Hi. The regional health service is tendering for powered walking exoskeletons for its rehab hospitals. They're for stroke and spinal-injury patients who can hold two forearm crutches but can't drive their own hips and knees. A physio walks close behind, gives the steps from a control in the hand, and needs an emergency stop and something solid to hold: 500 N on each side. We'd build about 100 a year.

Patients weigh up to 100 kg. They measure 385 to 465 mm from hip to knee, 370 to 480 mm from knee to ankle and 350 to 420 mm across the hips, and the next patient must be fitted in ten minutes. Hips need 15 degrees back and 110 forward, knees 0 to 100. In a step the knee bends 60 degrees and the hip swings 40, each in half a second. It should also help people up from a chair, and they can push with their arms. If the power fails, the knees mustn't fold. The hips have to pass between parallel bars set 650 mm apart. Aim for 23 kg with batteries, and an hour's walking at 48 V. It's used indoors on level floors, and hangs from a hook between sessions; the tender tests that point at 1,250 N. IEC 60601-1 and IEC 80601-2-78 apply.

The tender scores repair on site, so a hospital technician must be able to change a motor with hand tools. Parts and assembly should stay under 35,000 euros. We have our own assembly room, test bench and small sewing room. Around us are the usual subcontractors: moulders, foundries, composite shops, machinists, sheet-metal people, printers, heat treaters, platers, board assemblers and bearing dealers.

**Design reasoning**

## What a step and a chair ask of the joints

A 100 kg wearer's leg weighs about 16 kg, and the machine adds about 7 kg to it. With estimated centres of mass, that is 9.4 kg·m about the hip. Reaching 22° forward takes 9.4 × 9.81 × sin 22° = 35 N·m.

Standing up is harder. Wearer and machine weigh about 1,240 N, or 620 N a leg, and each 100 mm that this weight lies behind the knee costs 62 N·m. Sitting upright it lies several hundred millimetres back. No drive of sensible mass lifts that alone, so the wearer leans forward and pushes. I aim for 100 N·m peak and 35 N·m rated.

A 60° bend in half a second averages 120°/s and peaks near 190°/s. The hip peaks near 126°/s.

The machine stands on its own footplates, and the wearer stands on them too. Body weight then goes straight to the floor, and the patient doesn't carry the frame.

## A hundred newton metres beside a hip

| Choice | Taken | Alternative | Why it loses |
|---|---|---|---|
| Drive | Motor and ball screw along the trunk or thigh | Motor and gear stacked on the pivot | 24 motor + 42 bearings + about 30 gear = 96 mm at the hip. The bars leave (650 − 420)/2 − 10 for a pad = 105 mm, so 9 mm for cover, cable and sway; the drive taken is 59 mm thick with its cover |
| Screw to joint | Tendons round a pulley | Crank | Over the hip's 125° its lever falls to cos 62.5° = 46% at both ends |
| Ankle | Springs | Third drive | About 2 kg on each foot, 4 kg of a 23 kg budget |
| Structure | Milled aluminium | Moulded carbon laminate | Moulds for each hand, for 100 pieces a year |

All four drives share one 50 × 14 mm frameless motor, 0.42 N·m rated and 1.2 N·m peak. It turns a 12 mm screw of 2 mm lead, and the tendons run at 30 mm radius. The ratio is 2π × 30 / 2 = 94. At 90% efficiency that gives 35 N·m rated and 101 N·m peak. A 4 mm lead would halve both. At 200°/s the knee motor turns at 3,140 rpm.

| In the load path at peak | Load | Capacity |
|---|---|---|
| Ball nut | 101 / 0.03 = 3.4 kN | 4.7 kN static |
| Each of two pulling tendons, with pretension | 1.85 kN | 10 kN |
| Each idler bearing, half a turn of wrap | 2 × 1.85 = 3.7 kN | 8.6 kN static |

The tendons are 2.5 mm HMPE fibre, which bears the reverse bends round 40 mm idlers. Two M4 screws, reached through the housing's floor, tension them. A urethane pad catches the joint 2° past either end of its range.

Each knee screw has a spring-applied 1 N·m brake, worth 94 N·m at the joint. The hips have none and swing free without power.

## Fitting the next patient

Thigh and shank telescope on 18 mm rods with scale marks, screwed clamps and at least 60 mm of overlap. The keyways have closed ends, so a loosened leg can't fall apart. If all 101 N·m passes through the thigh rod, its keyed section (about 386 mm³) sees 260 MPa. I make that rod of 42CrMo4. The shank rod has the same section and bears more: all 1,240 N on one toe cell, 130 mm ahead of the ankle, is 161 N·m, or about 420 MPa at the keyway. 7075-T6 would save about 0.3 kg for both legs, but it yields near 500 MPa, and local effects may use up the rest. So this rod too is of 42CrMo4, which yields near 750 MPa. Walking repeats much of this load, so fatigue at both rods' keyways must still be worked out; if it governs, the rods need a thicker wall.

An M6 lead screw sets each hip's width, and two M8 screws clamp it. Hip abduction (2° in, 4° out) is locked between two thrust screws. Thigh rotation (5° in, 30° out) is locked by a pin.

The cuffs sit 129 mm below the hip and 125 mm below the knee, so peak torque puts about 780 N on the thigh brace and 810 N on the shin shell.

## Ankle, foot and back

Two die springs of 51 N/mm act on a 45 mm lever: 2 × 51 × 45² = 207 N·m/rad, or 3.6 N·m a degree, over 10° each way. Each footplate is 8 mm thick and stands on two 2 kN load cells, since one cell alone may carry all 1,240 N.

The back frame is an 8 mm plate with flanged edges, 20 mm deep in all, which carry the hips' torque up to the harness. Hip wings, shoulder straps, thigh straps and foot flaps are clamped to metal under screwed bars, and the shin straps run right round their shell; the pads only cushion.

## Materials and processes at 100 a year

| Pieces | Material | Process, and what it asks |
|---|---|---|
| Housings, lids, links, back frame, footplates | 7075-T6 | Milled, anodised; rounded pocket corners |
| Idlers, pulley rings | 7075-T6 | Turned, polished where fibre runs |
| Motor cans and caps | 6061-T6 | Turned |
| Knuckle, thigh and shank rods, tensioner | 42CrMo4 | Turned and milled |
| Pivot pins, axles | 100Cr6 | Hardened and ground, as needles run on them |
| Thigh brace, shin shell, clamp bars | 7075, 6061 sheet | Cut, and bent where curved |
| Covers, battery cases, docks, holster | PA12 | Powder printed; walls mostly 2 mm or more, no draft |
| Soles, treads | NBR | Die cut |
| Harness | Nylon fabric, webbing | Cut and sewn |

Each hip, knee and ankle lid sits on two dowels, one in a round hole and one in a slot, so scatter between the holes doesn't jam it.

## Power, stopping and cables

Two packs of 13 cells give 46.8 V nominal and 54.6 V full. Each dock stays dead until its own pack bridges two signal pins. One resistor on the power board would run at its temperature limit by estimate, so it must become a larger type, rated for twice the power, which the model doesn't show yet. The stop button has two contacts: one drops the motor rail, the other the supply of gate drivers and brake switches. Either one stops the motors, locks the knees as far as their brakes hold, and frees the hips. Whether the wearer's arms and the physio then keep the trunk from folding forward must be tested; if not, the hips need brakes too.

Each leg's cable loops outside the hip and turns up in a U at the knee, which gives slack for the thigh's length. The foot's lead is coiled inside the shank. Motors, screws, bearings, brakes, springs, cells, buckles and crutches are bought.

## Assembly and repair

The link goes into its housing with four slack tendons. Idlers slide into them and then get their axles. Carriage, guide rod and screw follow, then the lid, and only then are the tendons tensioned.

To change a motor, the technician takes off the cover and unplugs the leads. Three M3 screws then free the can with its stator, and a set screw frees the rotor. Covers and textiles go on last.

## Check against the brief

| Target | Verdict |
|---|---|
| Leg lengths, hip width | Met: 375–475, 350–500, and 340–435 mm between the hip pads |
| 100 kg wearer | To be tested; the shank rod is sized above for all the weight on one toe cell, but not yet for fatigue |
| Ten-minute fitting | To be tested |
| Joint ranges | Met: hip 20° back, 135° forward; knee 0–120° |
| Step speed | Geared for 150°/s hip, 200°/s knee; to be tested on a low pack |
| Standing up | Only with arms: 101 N·m holds the weight 163 mm behind the knee; to be tested |
| Knees on power loss | Missed in a deep bend: the brakes hold the weight up to 76 mm behind the knee on one leg, 152 mm on two, and slip beyond that. They must be stronger, sized for the deepest bend that a wearer rises through, and the ball nut longer, as a brake of 4.7 kN × 30 mm / 94 = 1.5 N·m would load this one to its limit. Whether the bigger brake clears the hip drive, with the shortest thigh fully flexed, must still be checked |
| 650 mm bars | Met: about 590 mm over the leg cables at the widest setting, and about 625 mm with both hips 4° out as well. The thighs' rotation pins must stay in between the bars, as thighs turned 30° out would pass 650 mm |
| 23 kg | Missed: about 26.7 kg by estimate, and the stronger brakes will add to it. The machine stands on its own feet, so I ask the buyer how much more it may weigh |
| One hour, 48 V | 393 Wh allows 393 W on average; to be tested |
| Handles, 500 N | Met: 250 N × 72 mm on each foot of the 14 mm rod is 69 MPa at its M6 thread, of about 145, and pries the screw with 2.6 kN, where a sunk M6 of class 8.8 breaks at 12.9 kN |
| Hanging point, 1,250 N | Eye rated 140 kg (1,370 N); proof test to come |
| Physio's control and stop | Met: 1.15 m cord, stop button on the backpack; the trunk's hold after a stop is to be tested |
| Indoor use | Greased bearings and overlapping covers; dust to be tested |
| IEC standards | To be tested |
| Motor change on site | Met with hand tools |
| 100 a year | Met: no moulds or casting patterns |
| 35,000 euros | Not costed; shared motors, milled aluminium and printed covers serve it, but quotes and a timed assembly must settle it before release |

Weak spots I must still settle:

- **Wearing parts:** tendons and ankle springs. The springs reach 16 of 44 mm, or 36%, at the stop. A knee whose tendons break folds even with its brake on, so a life test must set when tendons and springs are replaced.
- **Leg cable:** it bends tightly at full hip flexion. A flex test over the whole range must show that its cores last, or its loop at the hip must grow.
- **Knee lid:** its plate is only 3 mm thick. It carries one end of the pivot and needs a load test.

The model that follows still lacks the stronger knee brakes, their longer ball nuts and the power board's larger resistor. Its release waits for them and for every sum, quote and test named above; the weight is the buyer's to settle.

design.py (build123d, millimetres) builds the pieces and their assembly, and ends with product, the parts list, where each made piece names the folder of its shop programs. Part 1 of 5:

FILE: design.py
import math
from collections import defaultdict, namedtuple
from contextlib import contextmanager
from functools import cache

from build123d import *


X, Y, Z = Vector(1, 0, 0), Vector(0, 1, 0), Vector(0, 0, 1)
PITCH = {2.5: 0.45, 3: 0.5, 4: 0.7, 5: 0.8, 6: 1, 8: 1.25, 10: 1.5, 18: 1, 27: 2}
CLEAR = {3: 3.4, 4: 4.5, 5: 5.5, 6: 6.6}
LEAD_IN = 0.4  # chamfer at the mouth of each seat and reamed hole
PRESS = {4: 0.025, 5: 0.025, 6: 0.03, 10: 0.03, 14: 0.04, 20: 0.05}  # interference of pins, by diameter
SEAT_N7, JOURNAL_M5, CUP_R6, BUSH_OVER = 0.02, 0.01, 0.03, 0.04  # and of outer rings, inner rings, drawn cups and bushes
SLOT_PLAY, SLOT_TRAVEL = 0.04, 0.3  # a dowel's room in its slot: across, and each way along it

# kind: drill, sunk (for a countersunk screw of size d), tap, ream, seat (bored, flat floor), spot (counterbore) or slot (milled, d wide);
# way points out of the mouth; along: the way that a slot runs
Holes = namedtuple("Holes", "kind d depth spots way blind along", defaults=(Z, False, X))
# outside, inside: (diameter, z, corner radius) with z rising; grooves: (z, width, root diameter); coves: (z, root diameter)
Round = namedtuple("Round", "outside inside grooves coves", defaults=((), (), ()))
# steps: ("run", length, new edges), ("roll", degrees, inner radius) or ("veer", degrees, radius); ends: corner radii; windows: (run, how far along it, size)
Strip = namedtuple("Strip", "thickness edges steps ends windows", defaults=((0, 0), ()))
# base, top: ends of the screw's column; under: its lower face; stem: where the link points when the joint is straight;
# back: the idler that leads the tendons back to the pulley; anchor: where on the link their pin stands
Drive = namedtuple("Drive", "name base under top stem extension flexion can board tail speed back anchor")
# height: from the face that it stands on to its bore
Grommet = namedtuple("Grommet", "name bore width height length")
# a bar that clamps cloth to metal with a row of countersunk screws
Batten = namedtuple("Batten", "name width length thickness screw screw_length pitch count")


def polar(radius, degrees, centre=(0, 0)):
    return centre[0] + radius * math.cos(math.radians(degrees)), centre[1] + radius * math.sin(math.radians(degrees))


def swung(point, degrees):
    """A corner (x, y, radius) turned about the origin."""
    x, y = polar(point[1], degrees + 90, polar(point[0], degrees))
    return (x, y, *point[2:])


def level(points, z):
    return [(x, y, z) for x, y in points]


# ---------------------------------------------------------------- fit and stance
HIP_X = 207  # from the middle to each leg's plane
THIGH, SHANK, ANKLE_Z = 415, 425, 100
CLEAR_WIDTH, THIGH_FIT, SHANK_FIT = (360, 455), (375, 475), (350, 500)
ABDUCTION, ROTATION, ANKLE_SWING = (-2, 4), (-5, 30), 10
SHANK_LEAN, KNEE_BEND, HIP_BEND, SITTING = 5, 10, 13, 78
CANT = 5  # the shank runs inward
DRIVE_LEAN = 12  # the hip drive leans back from the torso

# ---------------------------------------------------------------- drives: x from the pivot toward the screw, y up, z outward
SCREW_X, SCREW_D, SCREW_LEAD = 80, 12, 2
GUIDE_X, GUIDE_D = 100, 6
PULLEY_R, IDLER_R, TENDON_D, TENDON_Z, COVE_R = 30, 20, 2.5, 13, 1.5
RATIO = 2 * math.pi * PULLEY_R / SCREW_LEAD
MOTOR_RATED, MOTOR_PEAK, EFFICIENCY = 0.42, 1.2, 0.9
INNER, OUTER, CHEEK, CHEEK_R, EDGE = 17, 20, 22, 35, 1.5  # half thicknesses of the room, the housing and its cheeks
COLUMN_X, WALL, TOP_WALL, POCKET_R = 110, 3, 9, 5.5
HIP_FRONT, LIP = 33, 1.8  # a lip round each cheek covers pulley ring and tendon
HIP = Drive("Hip", -38, -38, 161, 270 + DRIVE_LEAN, 20, 135, 49, (SCREW_X, 85), 0, 150, (36, 41), 218)
KNEE = Drive("Knee", 39, 36, 220, 270, 0, 120, 80, (17, 128), 90, 200, (15, 52.5), 255)
IDLER_END, IDLER_FLANGE, AXLE_D, AXLE_END_D = 31, 42.6, 8, 6
# At each end of its range the carriage has 5 mm to spare; overrun, the pad's give and the tendons' stretch take 3 at peak torque.
CARRIAGE_LOW, CARRIAGE_H, NUT_NOSE, NUT_BODY, NUT_THREAD = 60.5, 17, 8, 15.5, 18
YOKE_T, YOKE_RIB, YOKE_REACH, TAKE_UP, TENSION_SCREWS = 9, 0.5, 16, 4, [(-12.5, 0), (12.5, 0)]
# Tendons are wound from HMPE fibre, which bears sheaves of 10 d and reverse bends. Peak torque and pretension pull each with 1.85 kN: a factor of 5.4.
TENDON_BREAKS, EYE_T, EYE_W, EYE_L = 10, 1.8, 3.2, 12  # kN at its eyes; an eye's strand, its width in a chafe sleeve, and its length from post to throat
POST_D, POST_Z, POST_ROOT, FLANK = 8, YOKE_T / 2, 1, 10  # the posts for the eyes on carriage and yoke
TENDON_PIN, TENDON_PIN_R, EYE_WAY, RING_SHOULDER = (6, 33), 26, 86, (14.7, EYE_L, 10)  # and their pin in the link
LINK_HALF, HUB_R, NECK, HORN_R = 10, 31, 17, 5
PIVOT_BEARING, PIVOT_BOSS_D, PIN_BORE, THRUST_WASHER = (20, 26, 10), 38, 12, 1  # needle cup HK2010
THRUST_BEARING, FLOAT_BEARING, FLOAT_SEAT = (10, 26, 8), (8, 16, 5), 15.985  # 7000 pair, and 688 in an N7 seat
RING_D, RING_BOLT_R, RING_T = 64, 24, 6
RING_SCREWS, RING_DOWELS = (-90, 90), (-150, 150)  # degrees from the tendon's anchor
STOP_PAD_D, STOP_PAD_L, OVERRUN = 12, 20, 2  # the pad catches the link 2 degrees past either end of its range
GUARD_R, CHIN = 43, (46, -7, 4)  # the knee link's sector runs under the housing's chin, and shuts its mouth at every angle
BLOCK_W, BLOCK_H, MOTOR_BOLT, CAN_D, CAN_BORE = 56, 24, 13, 56, 47
RETAINER_H, RETAINER_FLOOR, RETAINER_GAP, RETAINER_PILOT, RETAINER_HOLE, CAN_SCREWS = 7.5, 3.5, 0.7, 2, 21, (90, 180, 270)
BLOCK_PILOT, BLOCK_PILOT_D = 3, THRUST_BEARING[1] - 0.04
STATOR_D, STATOR_Z, STACK, ROTOR_BORE, SHAFT_D = 50, 22, 14, 26, 8  # frameless motor 50 x 14
LEAD_WINDOW, BRAKE_WINDOW, CAP_SPIGOT, CAP_SCREWS = 12, 49, 8, (60, 180, 300)
BRAKE_D, BRAKE_L, BRAKE_BOLT_R, BRAKE_SCREWS = 46, 28, 20, (30, 150, 270)
COVER_TOP, TAIL_TOP, COVER_WALL, TAIL_R = 37, 31, 2, 17
DRIVER_SIZE, DRIVER_HOLES, BOARD_T = (44, 76), [(-18, -21), (18, 21), (18, -21), (-18, 21)], 1.6
SENSOR_PORT, SENSOR_SPAN, SENSOR_W, SENSOR_HOLES = 16, (-7, 44), 23, [(22, 0), (31, 0)]
HIP_CLIP, HIP_ENTRY = (HIP_FRONT, 128, -2), 14  # the leg cable's clip, and the height at which the hip's own lead comes in
BUS_Z, LEAD_Z, LEAD_WAY_OUT = 27.5, 25.5, Vector(polar(1, KNEE.stem - KNEE.flexion / 2))  # heights of cables under a cover
CABLE_D, CORD_D, CLIP_REACH, CLIP_T, CLIP_POST = 6.5, 3.3, 11, 1.2, 10
CABLE_GROMMET, LEAD_GROMMET = Grommet("Cable grommet", CABLE_D, 12, BUS_Z - OUTER, 6), Grommet("Lead grommet", 2.2, 6, LEAD_Z - CHEEK, 3)

# ---------------------------------------------------------------- thigh: depths below the hip pivot
FORK_ROOT, ABDUCTION_DEPTH, FORK_COLLAR, LOCK_DEPTH, FORK_END, FORK_GAP, FORK_SQUARE = 28, 41, 60, 68, 75.5, 16, (38, 42)
KNUCKLE_DEPTH, KNUCKLE_BASE, KNUCKLE_D = 83, 6, 38  # to the underside of its flange
TONGUE, TONGUE_CORNER, TONGUE_ROOT, LOCK_SCREW = (18, FORK_GAP - 0.06), 3.5, 1.5, (10, 12)
HEAD_DEPTH, HEAD_L, HEAD_W, HEAD_SQUARE, ROD_SOCKET = 84, 70, 38, 46, 26
STUB_L, STUB_STEP, STUB_BUSH, STUB_END_BUSH = 39, 27, (20, 23, 15), (12, 14, 12, 20)  # bushes ISO 3547: bore, outside, length, flange
HEAD_NECK_D, LOCK_PIN_Z, LOCK_PIN_GRIP, TURN_STOP_R, TURN_STOP_DEPTH, HEAD_CLIP_Z = 30, -20.5, 35, 15.2, 5, -41
BRACE_TILT, BRACE_SEAT, BRACE_SCREWS = 18, (-27, 0, -23), (-13, 13)
ROD_D, ROD_PLAY, ROD_BORE, OVERLAP, KEY_D, KEY_DEPTH, MARK_PITCH = 18, 0.1, 12, 60, 4, 1.8, 10
CLAMP_H, CLAMP_GAP, CLAMP_SCREW_Z, SOCKET_BACK, SOCKET_FRONT, SOCKET_END, THIGH_KEY = 24, 0.5, 14, -15, 22, 150, 32
THIGH_ROD_TOP = HEAD_DEPTH + HEAD_L - ROD_SOCKET
THIGH_ROD_L = THIGH_FIT[1] - KNEE.top + OVERLAP - THIGH_ROD_TOP
THIGH_R = 72

# ---------------------------------------------------------------- shank
KNEE_BOSS, ANKLE_BOSS, BOSS_HALF = 67, 53, 15  # from each pivot to the middle of its socket
KNEE_SQUARE, KNEE_ROUND, KNEE_NECK, ANKLE_SQUARE, ANKLE_ROUND, ANKLE_NECK = (2 * NECK, 33), 6, 59, (28, 27), 2, 41  # sections of the two sockets
TUBE_D, TUBE_WALL, TUBE_PLAY, TUBE_L, COLLAR_H, SLIT, LUG_X = 25, 4, 0.05, 226, 26, 1.5, -19
SHANK_ROD_L = SHANK_FIT[1] - KNEE_BOSS - ANKLE_BOSS + 2 * BOSS_HALF - TUBE_L + OVERLAP
CUFF_DEPTH, CUFF_CENTRE, CUFF_R, CUFF_ARM, CUFF_SCREWS, CUFF_KEYS, CUFF_STRAP_Z = 58, (22, 87), 63, 10, (-36, -12, 12, 36), (-6.5, 6.5), 40
CUFF_TIP, CUFF_TIP_H, CUFF_TAPER = 48, 18, (45, 75)  # the arm backs the shell to this angle past the front, and narrows on the way

# ---------------------------------------------------------------- ankle and foot: x forward
ANKLE_HALF, ANKLE_FLOOR, ANKLE_LID, ANKLE_END, ANKLE_BOTTOM = 16, -13, 3, 52, -84
ANKLE_BUSH, ANKLE_LINK_HALF, ANKLE_PIN_END = (16, 18, 12, 24), 11, 14  # two flanged bushes ISO 3547
LEVER, LEVER_HALF, BUTTON_T, SEAT_THREAD, SPRING_ROOM = 45, 5, 2, 27, 42
# Die springs ISO 10243, 25 x 44. A light pair gives 3.6 N m a degree; the therapist changes it, through the seats, for a softer or a stiffer one.
SPRING_D, SPRING_BORE, SPRING_FITTED, SPRING_FREE, SPRING_RATE = 24.5, 12.8, 36, 44, 51
KNOB_ANGLE, KNOB_ARM, KNOB_L, KNOB_HORN, SHOULDER, ANVIL_T = -20, 38, 25, (-3, 8), -6, 2  # the knob, in the link's horn, is the stop for leaning forward
ANKLE_STOP = swung((LEVER_HALF + STOP_PAD_D / 2, -25), ANKLE_SWING)
ANKLE_SCREWS = [(-46, -78), (16, -80.3), (46, -78), (41, -26), (28.5, -23.5), (-31, 14), (-46, -24)]
ANKLE_DOWELS = [(-42.5, -6), (46, -67)]
FOOT_BOLTS = [(x, y) for x in (-36, 36) for y in (-7, 7)]  # y runs inward on the foot's plates
FOOT_Y, HEEL, TOE = 72, -80, 205
SOLE_T, SOLE_PLATE_T, MAT_T, PLATE_T, PLATE_SKIN, CUSHION_T, TREAD_T = 2, 2, 3, 8, 2, 1, 1
FOOT_SENSORS, FOOT_SENSOR_D, FOOT_WAY = [(-40, 62), (130, 62)], 25, (0, -4)
HEEL_SCREWS, SOLE_GUIDES = [(HEEL + 10, FOOT_Y + y) for y in (-9, 9)], [(-40, 95), (165, FOOT_Y)]
FOOT_BOARD, FOOT_BOARD_Y, FOOT_BOARD_Z, FOOT_BOARD_HOLES = (52, 17), -68, -10, [(-22, 0), (22, 0)]

# ---------------------------------------------------------------- torso: x to the left, y up from the hips, z forward of the back frame's rear face
FRAME_BACK, FRAME_T, PACK_TOP, PACK_HALF, PACK_DEPTH, CASE_WALL = 131, 8, 575, 152, 69, 2.5
PELVIS_Y, PELVIS_H, PELVIS_HALF, PELVIS_FLOOR, LEAD_WAY = 85, 80, 150, 14, 3
SLIDE_H, SLIDE_T, SLIDE_L, SLIDE_CLAMPS = 64, 14, 185, [(118, -19), (118, 19)]
WIDTH_NUT_X, WIDTH_NUT_D, WIDTH_SCREW_SEAT, WIDTH_SCREW_L = 140, 12, -6, 110
SLIDE_BOLTS = [(x, y) for x in (-10, 10) for y in (-22, 22)]
WIDTH_TRAVEL = tuple(w / 2 + CHEEK - HIP_X for w in CLEAR_WIDTH)
FRAME_HALF, FRAME_SKIN, FLANGE_H, FLANGE_W, FLANGE_FULL = 140, 1.5, 20, (9, 4), 200  # a flange down each edge, behind the wing, narrows upward from there
PELVIS_BOLTS = [(side * x, PELVIS_Y + up * y) for x, y in ((72, 22), (122, 30)) for side in (-1, 1) for up in (-1, 1)]
PELVIS_DOWELS = [(-72, PELVIS_Y), (72, PELVIS_Y)]
COVER_HALF, COVER_BOTTOM = 72, 127
COVER_BOLTS = [(x, y) for x in (-62, 62) for y in (142, 350, 555)]
COVER_HOLE_D = 4.8  # ISO 273 coarse for M4
POWER_SIZE, POWER_Y, COMPUTER_SIZE, COMPUTER_Y, STANDOFF = (96, 150), 245, (90, 70), 425, 10
POWER_HOLES = [(x, y) for x in (-43, 43) for y in (-70, 12, 70)]
COMPUTER_HOLES = [(x, y) for x in (-40, 40) for y in (-30, 30)]
LEG_PORT_Y, HIP_PORT_X, BATTERY_PORT_Y, INTERLOCK_PORT = 230, 14, 288, (37, 303)
BATTERY_PORT_X, PANEL_PORT, HANDSET_PORT_X, HALL_PORT, FOOT_PORTS = 34, (18, 62), 26, 14, [(0, 5), (-12, 3), (12, 3)]  # sockets on the boards
PEG_D, PEG_INSET = 3, 4.6  # the peg of a Micro-Fit header
BUS = ("VM", "+12V", "CANH", "GND", "SAFE", "CANL")  # pins of a drive's plug
LINK = ("+12V", "GND", "CANH", "CANL", "ENABLE", "VOLTS", "RAIL", "STOP_A", "STOP_B")  # of the computer's
PANEL = ("KEY", "SWITCHED", "+12V", "CONTACT_A", "+12V", "CONTACT_B")  # and of the plug for main switch and stop button
FRAME_CLIPS = [(88, LEG_PORT_Y - CLIP_REACH), (HIP_PORT_X + CLIP_REACH, 32)]
CORD_CLIP = (42, 160)
HANDSET_LEAD_X = CORD_CLIP[0] - CLIP_REACH
BATTERY_X, BATTERY_W, BATTERY_Y, DOCK_H, BATTERY_LID = 113, 78, 310, 36, 8
BATTERY_H = PACK_TOP - BATTERY_Y
RAIL_L, RAIL_SCREWS = 210, (12, 82, 160)
BATTERY_SCREWS = [(x, y) for x in (-31, 31) for y in (9, BATTERY_H - 9)]
BATTERY_PLUG, BATTERY_TONGUE, DOCK_SCREWS = (-16, -48), (20, -58), [(-11, -DOCK_H / 2), (11, -DOCK_H / 2)]
ARCH_SPAN, ARCH_RISE, ARCH_T, ARCH_W = 64, 22, 4, 20  # a battery's handle
CELLS, CELL_D, CELL_L, CELL_PITCH, CELL_START, CELL_SEAT = 13, 21, 70, 16.5, 36, -12  # 21700 cells
HANDLE_X, HANDLE_FEET, HANDLE_D, HANDLE_R, HANDLE_REACH = 116, (137, 262), 14, 28, 72
EYE_BLOCK, EYE_BOLTS = (44, 30, 24), [(x, PACK_TOP - 18) for x in (-13, 13)]
STOP_BUTTON, MAIN_SWITCH, SWITCH_GUARD = (-53, 515), (52, 515), (22, 27, 9)  # both stand beside the handset's way out of its holster, the switch in a collar
HOLSTER_Y, HOLSTER_SCREWS = 270, [(0, 18), (0, 48)]
HANDSET, HANDSET_FACE, HANDSET_BOARD, HANDSET_BOARD_Z = (72, 136, 26), 8, (60, 104), 12
HANDSET_HOLES = [(x, y) for x in (-25, 25) for y in (-40, 54)]
HANDSET_BOARD_Y, SCREEN_Y, KEYS, KEY_TONGUE = 7, 32, [(-16, -8), (0, -8), (16, -8)], 24
GRIP_NECK, GRIP_Z, HANK_R, HANK_CENTRE = 6, 15, 60, (0, 110)  # the handset's cord grip, and the loops of its cord
PAD_HALF, PAD_SPAN, PILLOW, PILLOW_R, PILLOW_CORNER, CLOTH = 91, (55, 533), (80, 150, 20), 10, 18, 1
PILLOWS = [(x, y) for x in (-43, 43) for y in (137, 294, 451)]
SACRAL_Y, SACRAL_PILLOW = 9, (96, 76, 25)

# ---------------------------------------------------------------- harness
WING_X, WING_Y, BELLY_Y, BELLY_START, BELLY_R = 92, 70, 160, 104, 105
WING = Strip(5, (0, 410), [("run", 16), ("roll", 55, 18), ("run", 50, (0, 340)), ("roll", 35, 64), ("run", 66, (6, 290))], (0, 22))
BELLY_HALF = 168
SHOULDER_X, SHOULDER_Y = 80, 534
WING_BATTEN, SHOULDER_BATTEN = Batten("Wing batten", 14, 406, 3, 4, 14, 78, 6), Batten("Shoulder batten", 16, 56, 3, 4, 14, 38, 2)
THIGH_BATTEN, BINDING_BATTEN = Batten("Thigh batten", 10, 50, 2, 3, 10, 28, 2), Batten("Binding batten", 13, 94, 2, 3, 12, 26, 4)
SHOULDER_STRAP = Strip(5, (-29, 29), [("run", 24), ("roll", 82, 28), ("veer", -10, 120), ("run", 65), ("veer", 10, 120), ("roll", 86, 102), ("run", 56),
                                      ("veer", -36, 100), ("run", 40, (-18, 18))], (0, 10))
WEB_T, BAR_R, ANCHOR_BAR, LIFTER_BAR, LIFTER_SEWN, TAB_TAPER = 1.5, 1.5, 12, 32, 25, 12  # webbing turns back round a buckle's bar, and its tail is pulled to set it
ROUND_BAR, SEWN_BACK = ("roll", -180, BAR_R), [("roll", -188, BAR_R), ("run", 18)]
SIDE_WEBBING = Strip(WEB_T, (-12.5, 12.5), [("run", 45), ("veer", 36, 60), ("run", 35), ROUND_BAR, ("run", 17), ("veer", -54, 20), ("roll", 90, 14.3), ("veer", 24, 60), ("run", 135)], (4, 0))
LOCK_TAB = Strip(WEB_T, (-12.5, 12.5), [("veer", -22, 100), ("run", 11), *SEWN_BACK])
LIFTER_TAB = Strip(WEB_T, SHOULDER_STRAP.edges, [SHOULDER_STRAP.steps[0], ("roll", 82, 33), SHOULDER_STRAP.steps[2], ("run", TAB_TAPER, (-12.5, 12.5)),
                                                 ("run", LIFTER_BAR - ANCHOR_BAR - TAB_TAPER), *SEWN_BACK])
LOAD_LIFTER = Strip(WEB_T, (-12.5, 12.5), [("run", 70), ROUND_BAR, ("run", SHOULDER_STRAP.steps[3][1] - LIFTER_BAR), SHOULDER_STRAP.steps[4], ("roll", LIFTER_SEWN, 107)], (4, 0))
PIPING = Strip(2, (-2, 2), [("roll", 86 - LIFTER_SEWN, 107), *SHOULDER_STRAP.steps[6:8]])
# Tape binds both edges of a shoulder strap, and a patch covers the load lifter's sewn end.
EDGING_STEPS = [("run", SHOULDER_STRAP.steps[3][1] - TAB_TAPER), SHOULDER_STRAP.steps[4], ("roll", 86, 107), *SHOULDER_STRAP.steps[6:8]]
INNER_EDGING, OUTER_EDGING = Strip(WEB_T, (24, 29), EDGING_STEPS), Strip(WEB_T, (-29, -24), EDGING_STEPS)
SHOULDER_PATCH = Strip(CLOTH, SHOULDER_STRAP.edges, [("roll", LIFTER_SEWN, 107 + WEB_T)])
CHEST_DROP = 22
CHEST_STRAP = Strip(2, (-10, 10), [("run", 80)], (0, 4))
CHEST_TAIL = Strip(2, (-9, 9), [("run", 15), ("veer", 70, 45), ("run", 85)], (0, 4))
THIGH_BRACE = Strip(6, (-22, 22), [("run", 32), ("roll", 125, THIGH_R), ("run", 14)], (8, 8))
# The thigh strap's padded ends lap by 330 behind the thigh. With 80 of hook tape engaged it closes on thighs of 450 to 760 round.
TAPE_T, THIGH_BACK, THIGH_CORE = 1, 24, THIGH_R - 4
THIGH_SIDE, THIGH_TUCK_R = THIGH_BACK + 32 + polar(14, 125)[0], THIGH_CORE + polar(14, 125)[1] / 2 - 2 - TAPE_T
THIGH_LAP = 4 + 2 * TAPE_T
THIGH_STRAP = Strip(4, (-27, 27), [("run", 16), ("roll", 40, THIGH_CORE + THIGH_LAP), ("run", THIGH_SIDE), ("roll", 180, THIGH_TUCK_R + THIGH_LAP), ("run", THIGH_BACK), ("run", 32),
                                   ("roll", 125, THIGH_CORE), ("run", 14), ("roll", 55, THIGH_CORE), ("run", THIGH_SIDE), ("roll", 165, THIGH_TUCK_R)], (14, 0))
THIGH_HOOKS = Strip(TAPE_T, (-25, 25), [("roll", 40, THIGH_R + TAPE_T), ("run", THIGH_SIDE), ("roll", 30, THIGH_TUCK_R + 4 + TAPE_T)])
THIGH_LOOPS = Strip(TAPE_T, (-25, 25), [("roll", 55, THIGH_R), ("run", THIGH_SIDE), ("roll", 165, THIGH_TUCK_R + 4)])
SHIN_SHELL = Strip(2.5, (-66, 66), [("run", 7), ("roll", 156, CUFF_R - 2.5), ("run", 7)], (6, 6))
SHIN_PAD = Strip(8, (-76, 76), [("run", 18), ("roll", 180, CUFF_R - SHIN_SHELL.thickness - 8), ("run", 18)], (16, 16))
# A shin strap lies on the shell's whole front, goes round the calf, and its tab laps over the front again: for calves of 365 to 475 round.
SHIN_TAB_FROM, SHIN_LOOPS_FROM, SHIN_STRAP_END, SHIN_STRAP_GAP, SHIN_TAB_R = -45, -75, 70, 4, CUFF_R + 3 + 2 * TAPE_T
SHIN_STRAP = Strip(3, (-25, 25), [("roll", 90 - SHIN_STRAP_END - SHIN_STRAP_GAP, CUFF_R), ("run", 22), ("roll", 180, CUFF_R), ("run", 22), ("roll", 90 + SHIN_STRAP_END, CUFF_R)])
SHIN_EDGING = Strip(CLOTH, (-1.5, 1.5), [(*step[:2], CUFF_R + SHIN_STRAP.thickness) if step[0] == "roll" else step for step in SHIN_STRAP.steps])
SHIN_STEP = 2 * TAPE_T / (1 - polar(1, SHIN_STRAP_END)[1])  # a curve that is so much tighter takes the tab down from the tapes to the strap
SHIN_TAB = Strip(2, (-22, 22), [("run", 20), ("roll", SHIN_STRAP_END - SHIN_TAB_FROM, SHIN_TAB_R), ("roll", 90 - SHIN_STRAP_END, SHIN_TAB_R - SHIN_STEP),
                                ("run", 22 + polar(SHIN_STEP, SHIN_STRAP_END)[0]), ("roll", 35, CUFF_R + 3)], (18, 0))
SHIN_HOOKS = Strip(TAPE_T, (-19, 19), [("roll", SHIN_STRAP_END - SHIN_TAB_FROM, SHIN_TAB_R - TAPE_T)])
SHIN_LOOPS = Strip(TAPE_T, (-19, 19), [("roll", SHIN_STRAP_END - SHIN_LOOPS_FROM, CUFF_R + 3)])
BINDING_X, BINDING_TAB, BINDING_LEAN, BINDING_R, RATCHET_BASE, TOOTH_PITCH = 32, 26, 28, 48, 4, 3
FLAP_L, FLAP_HOLE, FLAP_WASHER = 20, 8, (4.3, 15, 1)  # a flap is two layers of webbing, which a wide washer clamps to ratchet or strap
BINDING = Strip(3, (-48, 48), [("run", 15), ("roll", 90, 7), ("veer", BINDING_LEAN, 54), ("run", 16, (-40, 40)), ("roll", 62, BINDING_R), ("run", FLAP_L)], (0, 14))
BINDING_PAD = Strip(4, (-51, 51), [BINDING.steps[2], ("run", 16, (-44, 44)), ("roll", 62, BINDING_R - 4), ("run", FLAP_L + 2)], (0, 17))
INSTEP_BEND = 56
RATCHET_AT = 8 + RATCHET_BASE / math.tan(math.radians(INSTEP_BEND))
INSTEP_STRAP = Strip(3, (-13, 13), [("run", 16 + RATCHET_BASE / math.sin(math.radians(INSTEP_BEND))), ("roll", INSTEP_BEND, 20.9), ("run", RATCHET_AT + 27), ("roll", 36, 30)], (8, 0))
BELLY_FRONT, BELLY_LEG, BELLY_T, BELLY_TAPE = BELLY_HALF - BELLY_R, 62, 5, (100, 130, 1)
BELLY_LAP = BELLY_T + 2 * BELLY_TAPE[2]


def belly_strip(thickness, half_width, over, lap, reach):
    """Half a band, from a wing to that far past the belly's middle; it lies on layers that are `over` thick at the wing, and `lap` thicker in front."""
    return Strip(thickness, (-half_width, half_width), [("run", BELLY_LEG + lap), ("roll", 90, BELLY_R + over), ("run", BELLY_FRONT + reach)], (12, 4 if over else 12))


BELLY_BAND, BELLY_FLAP = belly_strip(BELLY_T, 72, 0, 0, 56), belly_strip(BELLY_T, 72, 0, BELLY_LAP, 56)
BELLY_BAND = BELLY_BAND._replace(steps=[*BELLY_BAND.steps[:2], ("run", 2 * BELLY_FRONT), ("roll", 40, BELLY_R), ("run", 14)])  # its tongue runs on under the flap
# Each of the six straps has a tail of 150, which lets the girth out by 200 or takes it in.
BELLY_BAR, BELLY_STRAPS = 23, (-40, 0, 40)
BELLY_STRAP = belly_strip(WEB_T, 15, BELLY_T, BELLY_LAP, -BELLY_BAR)
BELLY_STRAP = BELLY_STRAP._replace(steps=[*BELLY_STRAP.steps, ROUND_BAR, BELLY_STRAP.steps[2], ("roll", -45, BELLY_R + BELLY_T + WEB_T + 2 * BAR_R), ("run", 20)])


# ================================================================ features
def place(origin=(0, 0, 0), z=Z, x=None):
    return Location(Plane(origin, x_dir=x, z_dir=z))


def arcs_face(arcs):
    """The face inside a closed run of arcs (start, middle, end) and sharp corners (point,), joined by straight lines."""
    with BuildSketch() as sketch:
        with BuildLine():
            for arc, following in zip(arcs, arcs[1:] + arcs[:1]):
                if len(arc) == 3:
                    ThreePointArc(*arc)
                if (Vector(arc[-1]) - Vector(following[0])).length > 1e-6:
                    Line(arc[-1], following[0])
        make_face()
    return sketch.face()


def outline(corners):
    """A polygon of corners (x, y) or (x, y, radius)."""
    arcs = []
    for k, corner in enumerate(corners):
        here = Vector(corner[:2])
        back, on = ((Vector(corners[i % len(corners)][:2]) - here).normalized() for i in (k - 1, k + 1))
        if len(corner) < 3 or not corner[2]:
            arcs.append((here,))
            continue
        half = math.acos(back.dot(on)) / 2
        reach, rise = corner[2] / math.tan(half), corner[2] / math.sin(half) - corner[2]
        arcs.append((here + back * reach, here + (back + on).normalized() * rise, here + on * reach))
    return arcs_face(arcs)


def panel(x0, x1, y0, y1, radius=0):
    return outline([(x0, y0, radius), (x1, y0, radius), (x1, y1, radius), (x0, y1, radius)])


def disc(d):
    return Face(Wire.make_circle(d / 2))


def heading(a, b):
    """Direction of the tangent from one circle (x, y, r) to the next; a circle with r > 0 lies on the left."""
    return math.degrees(math.atan2(b[1] - a[1], b[0] - a[0]) - math.asin(round((b[2] - a[2]) / math.dist(a[:2], b[:2]), 12)))


def wrap(circle, arriving, leaving, count):
    """Points on a circle, from where a line of one heading meets it to where the next leaves."""
    turn = (leaving - arriving) % 360 - 360 * (circle[2] < 0)
    return [polar(circle[2], arriving - 90 + turn * k / (count - 1), circle) for k in range(count)]


def wrapped(circles):
    """The face inside a band laid anticlockwise round circles; those with r < 0 press it in."""
    return arcs_face([wrap(c, heading(circles[k - 1], c), heading(c, circles[(k + 1) % len(circles)]), 3) for k, c in enumerate(circles)])


def inset(face, amount):
    return Face(face.outer_wire().offset_2d(-amount))


def slab(face, z0, z1, mode=Mode.ADD, plane=Plane.XY):
    extrude(plane.offset(z0) * face, amount=z1 - z0, dir=plane.z_dir, mode=mode)


def block(x0, x1, y0, y1, z0, z1, mode=Mode.ADD):
    with Locations(((x0 + x1) / 2, (y0 + y1) / 2, (z0 + z1) / 2)):
        Box(abs(x1 - x0), abs(y1 - y0), abs(z1 - z0), mode=mode)


def posts(d, length, spots, way=Z, mode=Mode.ADD):
    with Locations(*[place(spot, way) for spot in spots]):
        Cylinder(d / 2, length, align=(Align.CENTER, Align.CENTER, Align.MIN), mode=mode)


def rim(part, z):
    """The outer edges of the largest flat face at height z."""
    return max(part.faces().filter_by(Plane.XY).filter_by_position(Axis.Z, z - 0.01, z + 0.01), key=lambda f: f.area).outer_wire().edges()


def pilot(holes):
    """Diameter and depth of the drill that goes first."""
    if holes.kind == "tap":
        return round(holes.d - PITCH[holes.d], 2), holes.depth + 2 * PITCH[holes.d]
    if holes.kind in ("ream", "slot"):
        return round(holes.d) - (0.2 if holes.d < 13 else 0.25), holes.depth + 0.6
    return CLEAR[holes.d] if holes.kind == "sunk" else holes.d, holes.depth


def mouth(holes):
    """Diameter of the countersink or lead-in."""
    return {"sunk": round(2.24 * holes.d, 2), **dict.fromkeys(("ream", "seat", "slot"), holes.d + 2 * LEAD_IN)}.get(holes.kind)


def dowel_holes(d, depth, spots, way=Z):
    """The first dowel places the piece, in a reamed hole; the second only clocks it, in a slot that points at the first."""
    first, second = spots
    return [Holes("ream", d, depth, [first], way), Holes("slot", d + SLOT_PLAY, depth, [second], way, along=(Vector(first) - Vector(second)).normalized())]


def slots(holes):
    room, lead_in = (wrapped([(-SLOT_TRAVEL, 0, d / 2), (SLOT_TRAVEL, 0, d / 2)]) for d in (holes.d, mouth(holes)))
    for spot in holes.spots:
        plane = Plane(spot, x_dir=holes.along, z_dir=-holes.way)
        slab(room, 0, holes.depth, Mode.SUBTRACT, plane)
        extrude(plane * lead_in, amount=LEAD_IN, taper=45, mode=Mode.SUBTRACT)


def drill(*table):
    for holes in table:
        if holes.kind == "slot":
            slots(holes)
            continue
        core, core_depth = pilot(holes)
        r = (core if holes.kind == "sunk" else holes.d) / 2
        wide = mouth(holes) / 2 if mouth(holes) else r
        above = 0.06 * holes.d if holes.kind == "ream" else 0
        side = [(0, above), (wide, above), (wide, 0), (r, r - wide), (r, -holes.depth)]
        side += [(core / 2, -holes.depth), (core / 2, -core_depth), (0, -core_depth - 0.3 * core)] if holes.blind else [(0, -holes.depth)]
        cutter = revolve(Plane.XZ * outline(list(dict.fromkeys(side))), Axis.Z, mode=Mode.PRIVATE)
        with Locations(*[place(spot, holes.way) for spot in holes.spots]):
            add(cutter, mode=Mode.SUBTRACT)


def turn(shape):
    inside = shape.inside or [(0, shape.outside[0][1]), (0, shape.outside[-1][1])]
    revolve(Plane.XZ * outline([(d / 2, *rest) for d, *rest in [*shape.outside, *inside[::-1]]]), Axis.Z)
    for z, width, root in shape.grooves:
        revolve(Plane.XZ * panel(root / 2, 2 * root, z, z + width), Axis.Z, mode=Mode.SUBTRACT)
    for z, root in shape.coves:
        with Locations((0, 0, z)):
            Torus(root / 2 + COVE_R, COVE_R, mode=Mode.SUBTRACT)


def turned(shape, *holes):
    with BuildPart() as piece:
        turn(shape)
        drill(*holes)
    return piece.part


def sleeve(bore, d, z0, z1, edge=0):
    outside = [(d - 2 * edge, z0), (d, z0 + edge), (d, z1 - edge), (d - 2 * edge, z1)] if edge else [(d, z0), (d, z1)]
    return Round(outside, [(bore, z0), (bore, z1)])


def hinge_line(strip, step):
    """The axis that a roll or veer turns about, as seen from where it starts."""
    kind, degrees, radius = step
    sign = math.copysign(1, degrees)
    return Axis((0, sign * radius, 0), Z * sign) if kind == "veer" else Axis((0, 0, radius + strip.thickness if degrees > 0 else -radius), Y * -sign)


def stations(strip):
    """Where each step of a strip starts, and where the last one ends: x ahead, z through the thickness."""
    places = [Location()]
    for step in strip.steps:
        if step[0] == "run":
            places.append(places[-1] * Pos(step[1], 0, 0))
        else:
            axis = hinge_line(strip, step)
            places.append(places[-1] * Location(axis.position, axis.direction, abs(step[1])) * Pos(-axis.position))
    return places


def strap(strip, *holes):
    (low, high), last = strip.edges, len(strip.steps) - 1
    with BuildPart() as piece:
        for k, (step, start) in enumerate(zip(strip.steps, stations(strip))):
            if step[0] == "run":
                near, far = strip.ends[0] * (k == 0), strip.ends[1] * (k == last)
                ahead = step[2] if len(step) > 2 else (low, high)
                slab(outline([(0, low, near), (step[1], ahead[0], far), (step[1], ahead[1], far), (0, high, near)]), 0, strip.thickness, plane=Plane(start))
                low, high = ahead
            else:
                revolve(start * (Plane.YZ * panel(low, high, 0, strip.thickness)), hinge_line(strip, step).located(start), abs(step[1]))
        for k, x, size in strip.windows:
            slab(centred(size, 4), 0, strip.thickness, Mode.SUBTRACT, Plane(stations(strip)[k] * Pos(x, 0, 0)))
        drill(*holes)
    return piece.part


def along(strip, k, share):
    """The place that far through step k."""
    kind, amount, *rest = strip.steps[k]
    return stations(strip._replace(steps=[*strip.steps[:k], (kind, amount * share, *rest)]))[-1]


def batten_spots(batten):
    return [(0, (k - (batten.count - 1) / 2) * batten.pitch) for k in range(batten.count)]


def batten_holes(batten, seat, kind, depth):
    """The row of holes under a batten that lies at seat."""
    return Holes(kind, CLEAR[batten.screw] if kind == "drill" else batten.screw, depth, [(seat * Pos(*spot)).position for spot in batten_spots(batten)], Plane(seat).z_dir)


def batten_seat(strip, k, share=0.5):
    return along(strip, k, share) * Pos(0, 0, strip.thickness)


def batten_sinks(batten):
    return batten_holes(batten, Pos(0, 0, batten.thickness), "sunk", batten.thickness)


def clamp_bar(batten):
    with BuildPart() as piece:
        slab(centred((batten.width, batten.length), 4), 0, batten.thickness)
        drill(batten_sinks(batten))
    return piece.part


def cushion(face, z0, z1, radius):
    """A slab whose edge at z1 is rounded."""
    with BuildPart() as piece:
        slab(face, min(z0, z1), max(z0, z1))
        fillet(rim(piece, z1), radius)
    return piece.part


def mirrored(part, plane=Plane.XY):
    with BuildPart() as piece:
        mirror(part, about=plane)
    return piece.part


# ================================================================ hip and knee drives
def idlers(drive):
    return [(SCREW_X - IDLER_R, drive.base + IDLER_END), (SCREW_X - IDLER_R, drive.top - IDLER_END), drive.back]


def stop_pin(drive):
    """The link's neck meets its pad in flexion, the link's horn in extension."""
    return swung((30.5, -NECK - STOP_PAD_D / 2), drive.stem - drive.flexion - OVERRUN)


def horn(drive):
    beside = 2 * math.degrees(math.asin((STOP_PAD_D / 2 + HORN_R) / 2 / math.hypot(*stop_pin(drive))))
    return swung((*stop_pin(drive), HORN_R), 270 - drive.stem - drive.extension - OVERRUN - beside)


def slide_seat(up, back=0, *radius):
    """A point of the face on the hip housing that the width slide bolts to."""
    return swung((FRAME_BACK + PELVIS_FLOOR + back, PELVIS_Y + up, *radius), DRIVE_LEAN)


def drive_outline(drive):
    pivot, crown = (0, 0, CHEEK_R), (COLUMN_X - 4, drive.top - 4, 4)
    if drive is KNEE:
        return wrapped([pivot, CHIN, (70.5, drive.under - 6, -6), (COLUMN_X - 7, drive.under + 7, 7), crown, (SOCKET_BACK + 4, drive.top - 4, 4), (SOCKET_BACK - 20, 72, -20)])
    return wrapped([pivot, (COLUMN_X - 5, drive.under + 5, 5), (COLUMN_X + 12, 52, -12), slide_seat(4 - SLIDE_H / 2, -4, 4), slide_seat(SLIDE_H / 2 - 4, -4, 4), crown,
                    (HIP_FRONT + 4, drive.top - 4, 4), (HIP_FRONT - 10, 80, -10), (*stop_pin(drive), 7)])


def cheek_outline(drive):
    pivot = (0, 0, CHEEK_R - 3)
    if drive is KNEE:
        return wrapped([pivot, (70.5, drive.under - 6, -9), (90, drive.under + 10, 7), (90, 54, 7), (*drive.back, 8.5), (*stop_pin(drive), 6)])
    return wrapped([pivot, (44, -14, 10), (44, 20, 10), (*drive.back, 12)])


def drive_room(drive):
    r, pivot = POCKET_R, (0, 0, CHEEK_R - LIP)
    wall, roof = COLUMN_X - WALL - r, drive.top - TOP_WALL - r
    if drive is KNEE:
        floor, back = drive.base + TOP_WALL, SOCKET_BACK + WALL + r
        return wrapped([pivot, (73.5, floor - 3, -3), (wall, floor + r, r), (wall, roof, r), (SOCKET_FRONT + r, roof, r), (SOCKET_FRONT - 3, SOCKET_END + 3, -3), (back, SOCKET_END - r, r),
                        (back - r - 2, 45, -2), (-44, 42, 1), (-44, 16, 1), (-30.5, 14.5, -0.5)])
    floor, front = drive.base + 7.5, HIP_FRONT + 5
    return wrapped([pivot, (47, floor - 2, -2), (wall, floor + r, r), (wall, roof, r), (front + r, roof, r), (front - 2, 66, -2), (*drive.back, IDLER_FLANGE / 2 + 1),
                    (*lid_dowels(drive)[0], -5), (*stop_pin(drive), 7 - LIP)])


def drive_mouth(drive, gap=0):
    """Where the link swings, so that only the lips stand on the side walls."""
    if drive is KNEE:
        return disc(2 * (GUARD_R + 1 - gap))
    return outline([(-45, -45), (48 - gap, -45), (48 - gap, -20), (2 - gap, 40), (-10 - gap, 58), (-45, 58)])


def lid_screws(drive):
    crown = [(COLUMN_X - 5.5, drive.top - 5.5), (46, drive.top - 5.2)]
    if drive is KNEE:
        return crown + [(103, 43), (80, 44.5), (-9, 158), (15, 186), (-15.8, 48)]
    return crown + [(COLUMN_X - 5.5, drive.base + 5.2), (70, drive.base + 5.2), (30.5, 67), slide_seat(0, -7)]


def lid_dowels(drive):
    return [(49, 1), (32, drive.top - 4.8)] if drive is KNEE else [(8, 51), slide_seat(-11, -8)]


def board_bosses(drive):
    return [(drive.board[0] + x, drive.board[1] + y) for x, y in DRIVER_HOLES]


def sensor_screws(drive):
    return [swung(spot, drive.tail) for spot in SENSOR_HOLES]


def cover_screws(drive):
    return board_bosses(drive)[2:] + sensor_screws(drive)[1:]


MOTOR_BOLTS = [(x, y) for x in (-MOTOR_BOLT, MOTOR_BOLT) for y in (-MOTOR_BOLT, MOTOR_BOLT)]
BEARING_FACE = LINK_HALF + THRUST_WASHER + 0.1
CLAMP_SCREWS = [(CLAMP_GAP, KNEE.top - CLAMP_H / 2, z) for z in (-CLAMP_SCREW_Z, CLAMP_SCREW_Z)]


def wall_holes(drive, side):
    """What housing (side -1) and lid (side 1) have in line."""
    way = Z * -side
    return [Holes("seat", PIVOT_BEARING[1] - CUP_R6, CHEEK - BEARING_FACE + 0.3, [(0, 0, side * BEARING_FACE)], way),
            Holes("ream", AXLE_END_D, CHEEK - INNER, level([*idlers(drive), stop_pin(drive)], side * INNER), way)]


def housing_holes(drive):
    table = wall_holes(drive, -1) + [
        Holes("tap", 3, 8, level(lid_screws(drive), INNER), Z, True),
        Holes("ream", 5 - PRESS[5], 7.5, level(lid_dowels(drive), INNER), Z, True),
        Holes("seat", THRUST_BEARING[1], TOP_WALL + 1, [(SCREW_X, drive.top, 0)], Y),
        Holes("tap", 4, TOP_WALL, [(SCREW_X + x, drive.top, z) for x, z in MOTOR_BOLTS], Y),
        Holes("ream", GUIDE_D, TOP_WALL + 1, [(GUIDE_X, drive.top, 0)], Y),
        Holes("seat", FLOAT_SEAT, FLOAT_BEARING[2] + 0.5, [(SCREW_X, drive.under, 0)], -Y),
        Holes("drill", 11.5, 18, [(SCREW_X, drive.under, 0)], -Y),
        Holes("spot", 5, 17, [(SCREW_X + x, drive.under - 4, 0) for x, _ in TENSION_SCREWS], -Y),  # for the key that tensions the tendons
        Holes("ream", GUIDE_D - PRESS[GUIDE_D], 16, [(GUIDE_X, drive.under, 0)], -Y)]
    if drive is KNEE:
        return table + [Holes("ream", ROD_D, drive.top - SOCKET_END + 3, [(0, drive.top, 0)], Y),
                        Holes("tap", 5, 12, CLAMP_SCREWS, -X, True),
                        Holes("tap", KEY_D, 7, [(SOCKET_BACK, drive.top - THIGH_KEY, 0)], -X)]
    return table + [Holes("tap", 6, 24, [(*slide_seat(up), z) for z, up in SLIDE_BOLTS], Vector(polar(1, DRIVE_LEAN))), Holes("tap", 4, 6, [HIP_CLIP], -X)]


def lid_holes(drive):
    cheek = cheek_outline(drive)
    return wall_holes(drive, 1) + [
        *dowel_holes(5, WALL, level(lid_dowels(drive), INNER), -Z),
        Holes("sunk", 3, CHEEK - INNER, [(*spot, CHEEK if cheek.is_inside(spot) else OUTER) for spot in lid_screws(drive)]),
        Holes("tap", 3, CHEEK - INNER, level(board_bosses(drive) + sensor_screws(drive), CHEEK))]

@cache
def side_wall(drive):
    """One side of a drive, with its raised cheek and the boss of the pivot's bearing."""
    with BuildPart() as wall:
        slab(drive_outline(drive), INNER, OUTER)
        chamfer(rim(wall, OUTER), EDGE)
        slab(cheek_outline(drive), OUTER, CHEEK)
        chamfer(rim(wall, CHEEK), EDGE)
        posts(PIVOT_BOSS_D, INNER - BEARING_FACE, [(0, 0, BEARING_FACE)])
    return wall.part


@cache
def housing(drive):
    with BuildPart() as piece:
        mirror(side_wall(drive), about=Plane.XY)
        walls = drive_outline(drive) - drive_room(drive)
        for faces, top in ((walls, -BEARING_FACE), (walls - drive_mouth(drive), INNER)):
            for face in faces.faces():
                slab(face, -INNER, top)
        if drive is KNEE:  # the fixed half of the thigh clamp
            block(0, SOCKET_FRONT, drive.top - CLAMP_H, drive.top, INNER, OUTER)
            block(SOCKET_BACK, CLAMP_GAP, drive.top - CLAMP_H, drive.top, -OUTER, OUTER, Mode.SUBTRACT)
        drill(*housing_holes(drive))
    return piece.part


@cache
def lid(drive):
    with BuildPart() as piece:
        add(side_wall(drive))
        for lip in ((drive_outline(drive) - drive_room(drive)) & drive_mouth(drive, 0.5)).faces():
            slab(lip, BEARING_FACE, INNER)
        if drive is KNEE:
            slab(panel(-30, SOCKET_FRONT + 1.2, drive.top - CLAMP_H - 1.2, drive.top + 10, 3.2), INNER, OUTER, Mode.SUBTRACT)
        posts(7, CHEEK - OUTER, level(board_bosses(drive), OUTER))
        drill(*lid_holes(drive))
    return piece.part


def cover_outline(drive):
    left, right = SCREW_X - 13, SCREW_X + 13  # the duct that takes the motor's leads
    tip = drive.top + BLOCK_H + (BRAKE_WINDOW if drive is KNEE else LEAD_WINDOW) + 16
    x0, x1 = drive.board[0] - 28.5, drive.board[0] + 28.5
    if drive is KNEE:
        return outline([(x0, 66, 13), (x1, 66, 13), (x1, 157, 24), (right, 204, 24), (right, tip, 12.5), (left, tip, 12.5), (left, 218, 10), (42, 193, 10), (x0, 193, 18)])
    return outline([(x0, -24, 13), (x1, -24, 20), (x1, 142, 22), (right, 162, 14), (right, tip, 12.5), (left, tip, 12.5), (left, 162, 14), (x0, 142, 22)])


COVER_SEAT = CHEEK + 7.5  # under the heads of the cover's screws
BOARD_TOP = CHEEK + BOARD_T


@cache
def drive_cover(drive):
    pod = cover_outline(drive)
    waist = (0, 40, TAIL_R - 2)
    tail = wrapped([(0, 0, TAIL_R), *([waist, (0, 86, 8), waist] if drive is KNEE else [(72, 0, TAIL_R - 1)])])
    pillars = cover_screws(drive)
    with BuildPart() as piece:
        add([cushion(pod, OUTER, COVER_TOP, 10), cushion(tail, OUTER, TAIL_TOP, 6)])
        add([cushion(inset(pod, COVER_WALL), OUTER, COVER_TOP - COVER_WALL, 8), cushion(inset(tail, COVER_WALL), OUTER, TAIL_TOP - COVER_WALL, 4)], mode=Mode.SUBTRACT)
        slab(inset(cheek_outline(drive), -0.3), OUTER, CHEEK + 0.2, Mode.SUBTRACT)
        half = BLOCK_W / 2 + 0.3
        block(SCREW_X - half, SCREW_X + half, drive.top - 0.3, drive.top + BLOCK_H + 0.3, 0, half, Mode.SUBTRACT)
        posts(CAN_D + 0.6, 100, [(SCREW_X, drive.top + BLOCK_H, 0)], Y, Mode.SUBTRACT)
        posts(9, COVER_TOP - COVER_WALL / 2 - BOARD_TOP, level(pillars[:2], BOARD_TOP))
        posts(8, TAIL_TOP - COVER_WALL / 2 - BOARD_TOP, level(pillars[2:], BOARD_TOP))
        drill(Holes("spot", 6.2, COVER_TOP - COVER_SEAT, level(pillars, COVER_TOP)), Holes("drill", CLEAR[3], 16, level(pillars, COVER_TOP)))
        posts(20, 0.6, [(0, 0, TAIL_TOP - 0.6)], mode=Mode.SUBTRACT)  # marks the joint's axis
        for grommet, entry in cable_entries(drive):
            slab(grommet_face(grommet), -grommet.length, grommet.length, Mode.SUBTRACT, entry)
    return piece.part


def cable_entries(drive):
    """The grommets in a cover's wall, each with its middle, looking out."""
    if drive is HIP:
        return [(CABLE_GROMMET, Plane((COLUMN_X - 3, HIP_ENTRY, BUS_Z), x_dir=Y, z_dir=X))]
    return [(CABLE_GROMMET, Plane((drive.board[0], 67, BUS_Z), x_dir=X, z_dir=-Y)),
            (LEAD_GROMMET, Plane(LEAD_WAY_OUT * (TAIL_R - 1) + Z * LEAD_Z, x_dir=Z.cross(LEAD_WAY_OUT), z_dir=LEAD_WAY_OUT))]


def grommet_face(grommet):
    half = grommet.width / 2
    return outline([(-half, -grommet.height), (half, -grommet.height), (half, half, half - 0.5), (-half, half, half - 0.5)])


def slit_grommet(grommet):
    """The slit opens away from the lid that it is glued to: the finished cable is pressed in from above, and the cover then holds it shut."""
    half, top = 0.15, grommet.width / 2
    side = [(half, 0), (half, top - 1), (half + 1.5, top + 0.5)]
    with BuildPart() as piece:
        slab(grommet_face(grommet), 0, grommet.length)
        Hole(grommet.bore / 2)
        slab(outline(side + [(-x, y) for x, y in side[::-1]]), 0, grommet.length, Mode.SUBTRACT)
    return piece.part


def make_cable_grommet():
    return slit_grommet(CABLE_GROMMET)


def make_lead_grommet():
    return slit_grommet(LEAD_GROMMET)


def make_hip_housing_left():
    return housing(HIP)


def make_hip_housing_right():
    return mirrored(housing(HIP))


def make_knee_housing_left():
    return mirrored(housing(KNEE))


def make_knee_housing_right():
    return housing(KNEE)


def make_hip_lid_left():
    return lid(HIP)


def make_hip_lid_right():
    return mirrored(lid(HIP))


def make_knee_lid_left():
    return mirrored(lid(KNEE))


def make_knee_lid_right():
    return lid(KNEE)


def make_hip_cover_left():
    return drive_cover(HIP)


def make_hip_cover_right():
    return mirrored(drive_cover(HIP))


def make_knee_cover_left():
    return mirrored(drive_cover(KNEE))


def make_knee_cover_right():
    return drive_cover(KNEE)


# The motor's pieces: z along the screw from the top of the motor block, x toward the cover.
THRUST_SEAT = RETAINER_PILOT + 2 * THRUST_BEARING[2]
MOTOR_BLOCK_HOLES = [Holes("seat", THRUST_BEARING[1] - SEAT_N7, THRUST_SEAT, [(0, 0, 0)]), Holes("drill", RETAINER_HOLE, BLOCK_H + BLOCK_PILOT, [(0, 0, 0)]),
                     Holes("drill", CLEAR[4], BLOCK_H, level(MOTOR_BOLTS, 0))]


def make_motor_block():
    half = BLOCK_W / 2
    with BuildPart() as piece:
        slab(panel(-half, half, -half, half, 14), -BLOCK_H, 0)
        slab(panel(half - 7, half + 10, -9, 9, 6.5), -BLOCK_H, 0, Mode.SUBTRACT)  # way for the leads
        posts(BLOCK_PILOT_D, BLOCK_PILOT, [(0, 0, -BLOCK_H)], -Z)  # pilot
        chamfer(rim(piece, -BLOCK_H - BLOCK_PILOT), 0.5)
        drill(*MOTOR_BLOCK_HOLES)
    return piece.part


def radial(radius, z, angles=CAP_SCREWS):
    return [((*polar(radius, a), z), Vector(polar(1, a))) for a in angles]


# The retainer's pilot clamps the thrust bearings' outer rings: its flange stays clear of the block, even on a pair that is 0.5 narrow.
# The can slips over it, and comes off with its stator by three screws from outside.
BEARING_RETAINER = Round([(BLOCK_PILOT_D - 0.6, -RETAINER_PILOT), (BLOCK_PILOT_D, 0.3 - RETAINER_PILOT), (BLOCK_PILOT_D, RETAINER_GAP), (CAN_BORE - 0.05, RETAINER_GAP),
                          (CAN_BORE - 0.05, RETAINER_H - 0.5), (CAN_BORE - 1, RETAINER_H)], [(RETAINER_HOLE, -RETAINER_PILOT), (RETAINER_HOLE, RETAINER_H)])
CAN_SCREW_Z = 4
BEARING_RETAINER_HOLES = [Holes("spot", 7.5, RETAINER_H - RETAINER_FLOOR, level(MOTOR_BOLTS, RETAINER_H)), Holes("drill", CLEAR[4], RETAINER_H, level(MOTOR_BOLTS, RETAINER_H)),
                          *[Holes("tap", 3, 7, [spot], way, True) for spot, way in radial(CAN_BORE / 2, CAN_SCREW_Z, CAN_SCREWS)]]


def make_bearing_retainer():
    return turned(BEARING_RETAINER, *BEARING_RETAINER_HOLES)


def can_shape(drive):
    top, bore = drive.can, STATOR_D + 0.05
    return Round([(CAN_D - 1, 0), (CAN_D, 0.5), (CAN_D, top - 0.4), (CAN_D - 0.8, top)],
                 [(CAN_BORE, 0), (CAN_BORE, STATOR_Z), (bore, STATOR_Z), (bore, top - 0.5), (bore + 1, top)],
                 [(z, 2.5, CAN_D - 1.6) for z in range(8, 53 if drive is KNEE else 41, 6)])


def can_screws(drive):
    return radial(CAN_D / 2, CAN_SCREW_Z, CAN_SCREWS) + radial(CAN_D / 2, drive.can - 4.5)


def can_holes(drive):
    windows = [LEAD_WINDOW, BRAKE_WINDOW] if drive is KNEE else [LEAD_WINDOW]
    return [Holes("drill", 13, 7, [(CAN_D / 2, 0, z) for z in windows], X), *[Holes("sunk", 3, 5, [spot], way) for spot, way in can_screws(drive)]]


def make_hip_motor_can():
    return turned(can_shape(HIP), *can_holes(HIP))


def make_knee_motor_can():
    return turned(can_shape(KNEE), *can_holes(KNEE))


def cap_shape(height, radius):
    return Round([(STATOR_D - 1, -CAP_SPIGOT), (STATOR_D, 0.5 - CAP_SPIGOT), (STATOR_D, 0), (CAN_D, 0), (CAN_D, height, radius), (CAN_D - 2 * radius - 2, height)],
                 [(32, -CAP_SPIGOT), (32, height - 3), (0, height - 3), (0, height)])


MOTOR_CAP, BRAKE_CAP = cap_shape(4, 3), cap_shape(13, 12)
MOTOR_CAP_HOLES = [Holes("tap", 3, 9.5, [spot], way) for spot, way in radial(STATOR_D / 2, -4.5)]
BRAKE_BOLTS = [polar(BRAKE_BOLT_R, a) for a in BRAKE_SCREWS]
BRAKE_CAP_HOLES = MOTOR_CAP_HOLES + [Holes("tap", 3, 8.5, level(BRAKE_BOLTS, -CAP_SPIGOT), -Z, True)]


def make_motor_cap():
    return turned(MOTOR_CAP, *MOTOR_CAP_HOLES)


def make_brake_cap():
    return turned(BRAKE_CAP, *BRAKE_CAP_HOLES)


ROTOR_HUB = Round([(19, 7), (20, 7.5), (20, STATOR_Z - 3), (29, STATOR_Z - 3), (29, STATOR_Z), (ROTOR_BORE - 0.03, STATOR_Z), (ROTOR_BORE - 0.03, 35.5), (25, 36)],
                  [(SHAFT_D + 1, 7), (SHAFT_D, 7.5), (SHAFT_D, 36)])
ROTOR_HUB_HOLES = [Holes("tap", 4, 7, [(10, 0, LEAD_WINDOW)], X)]
NEEDLE_SEAT = 12 - CUP_R6
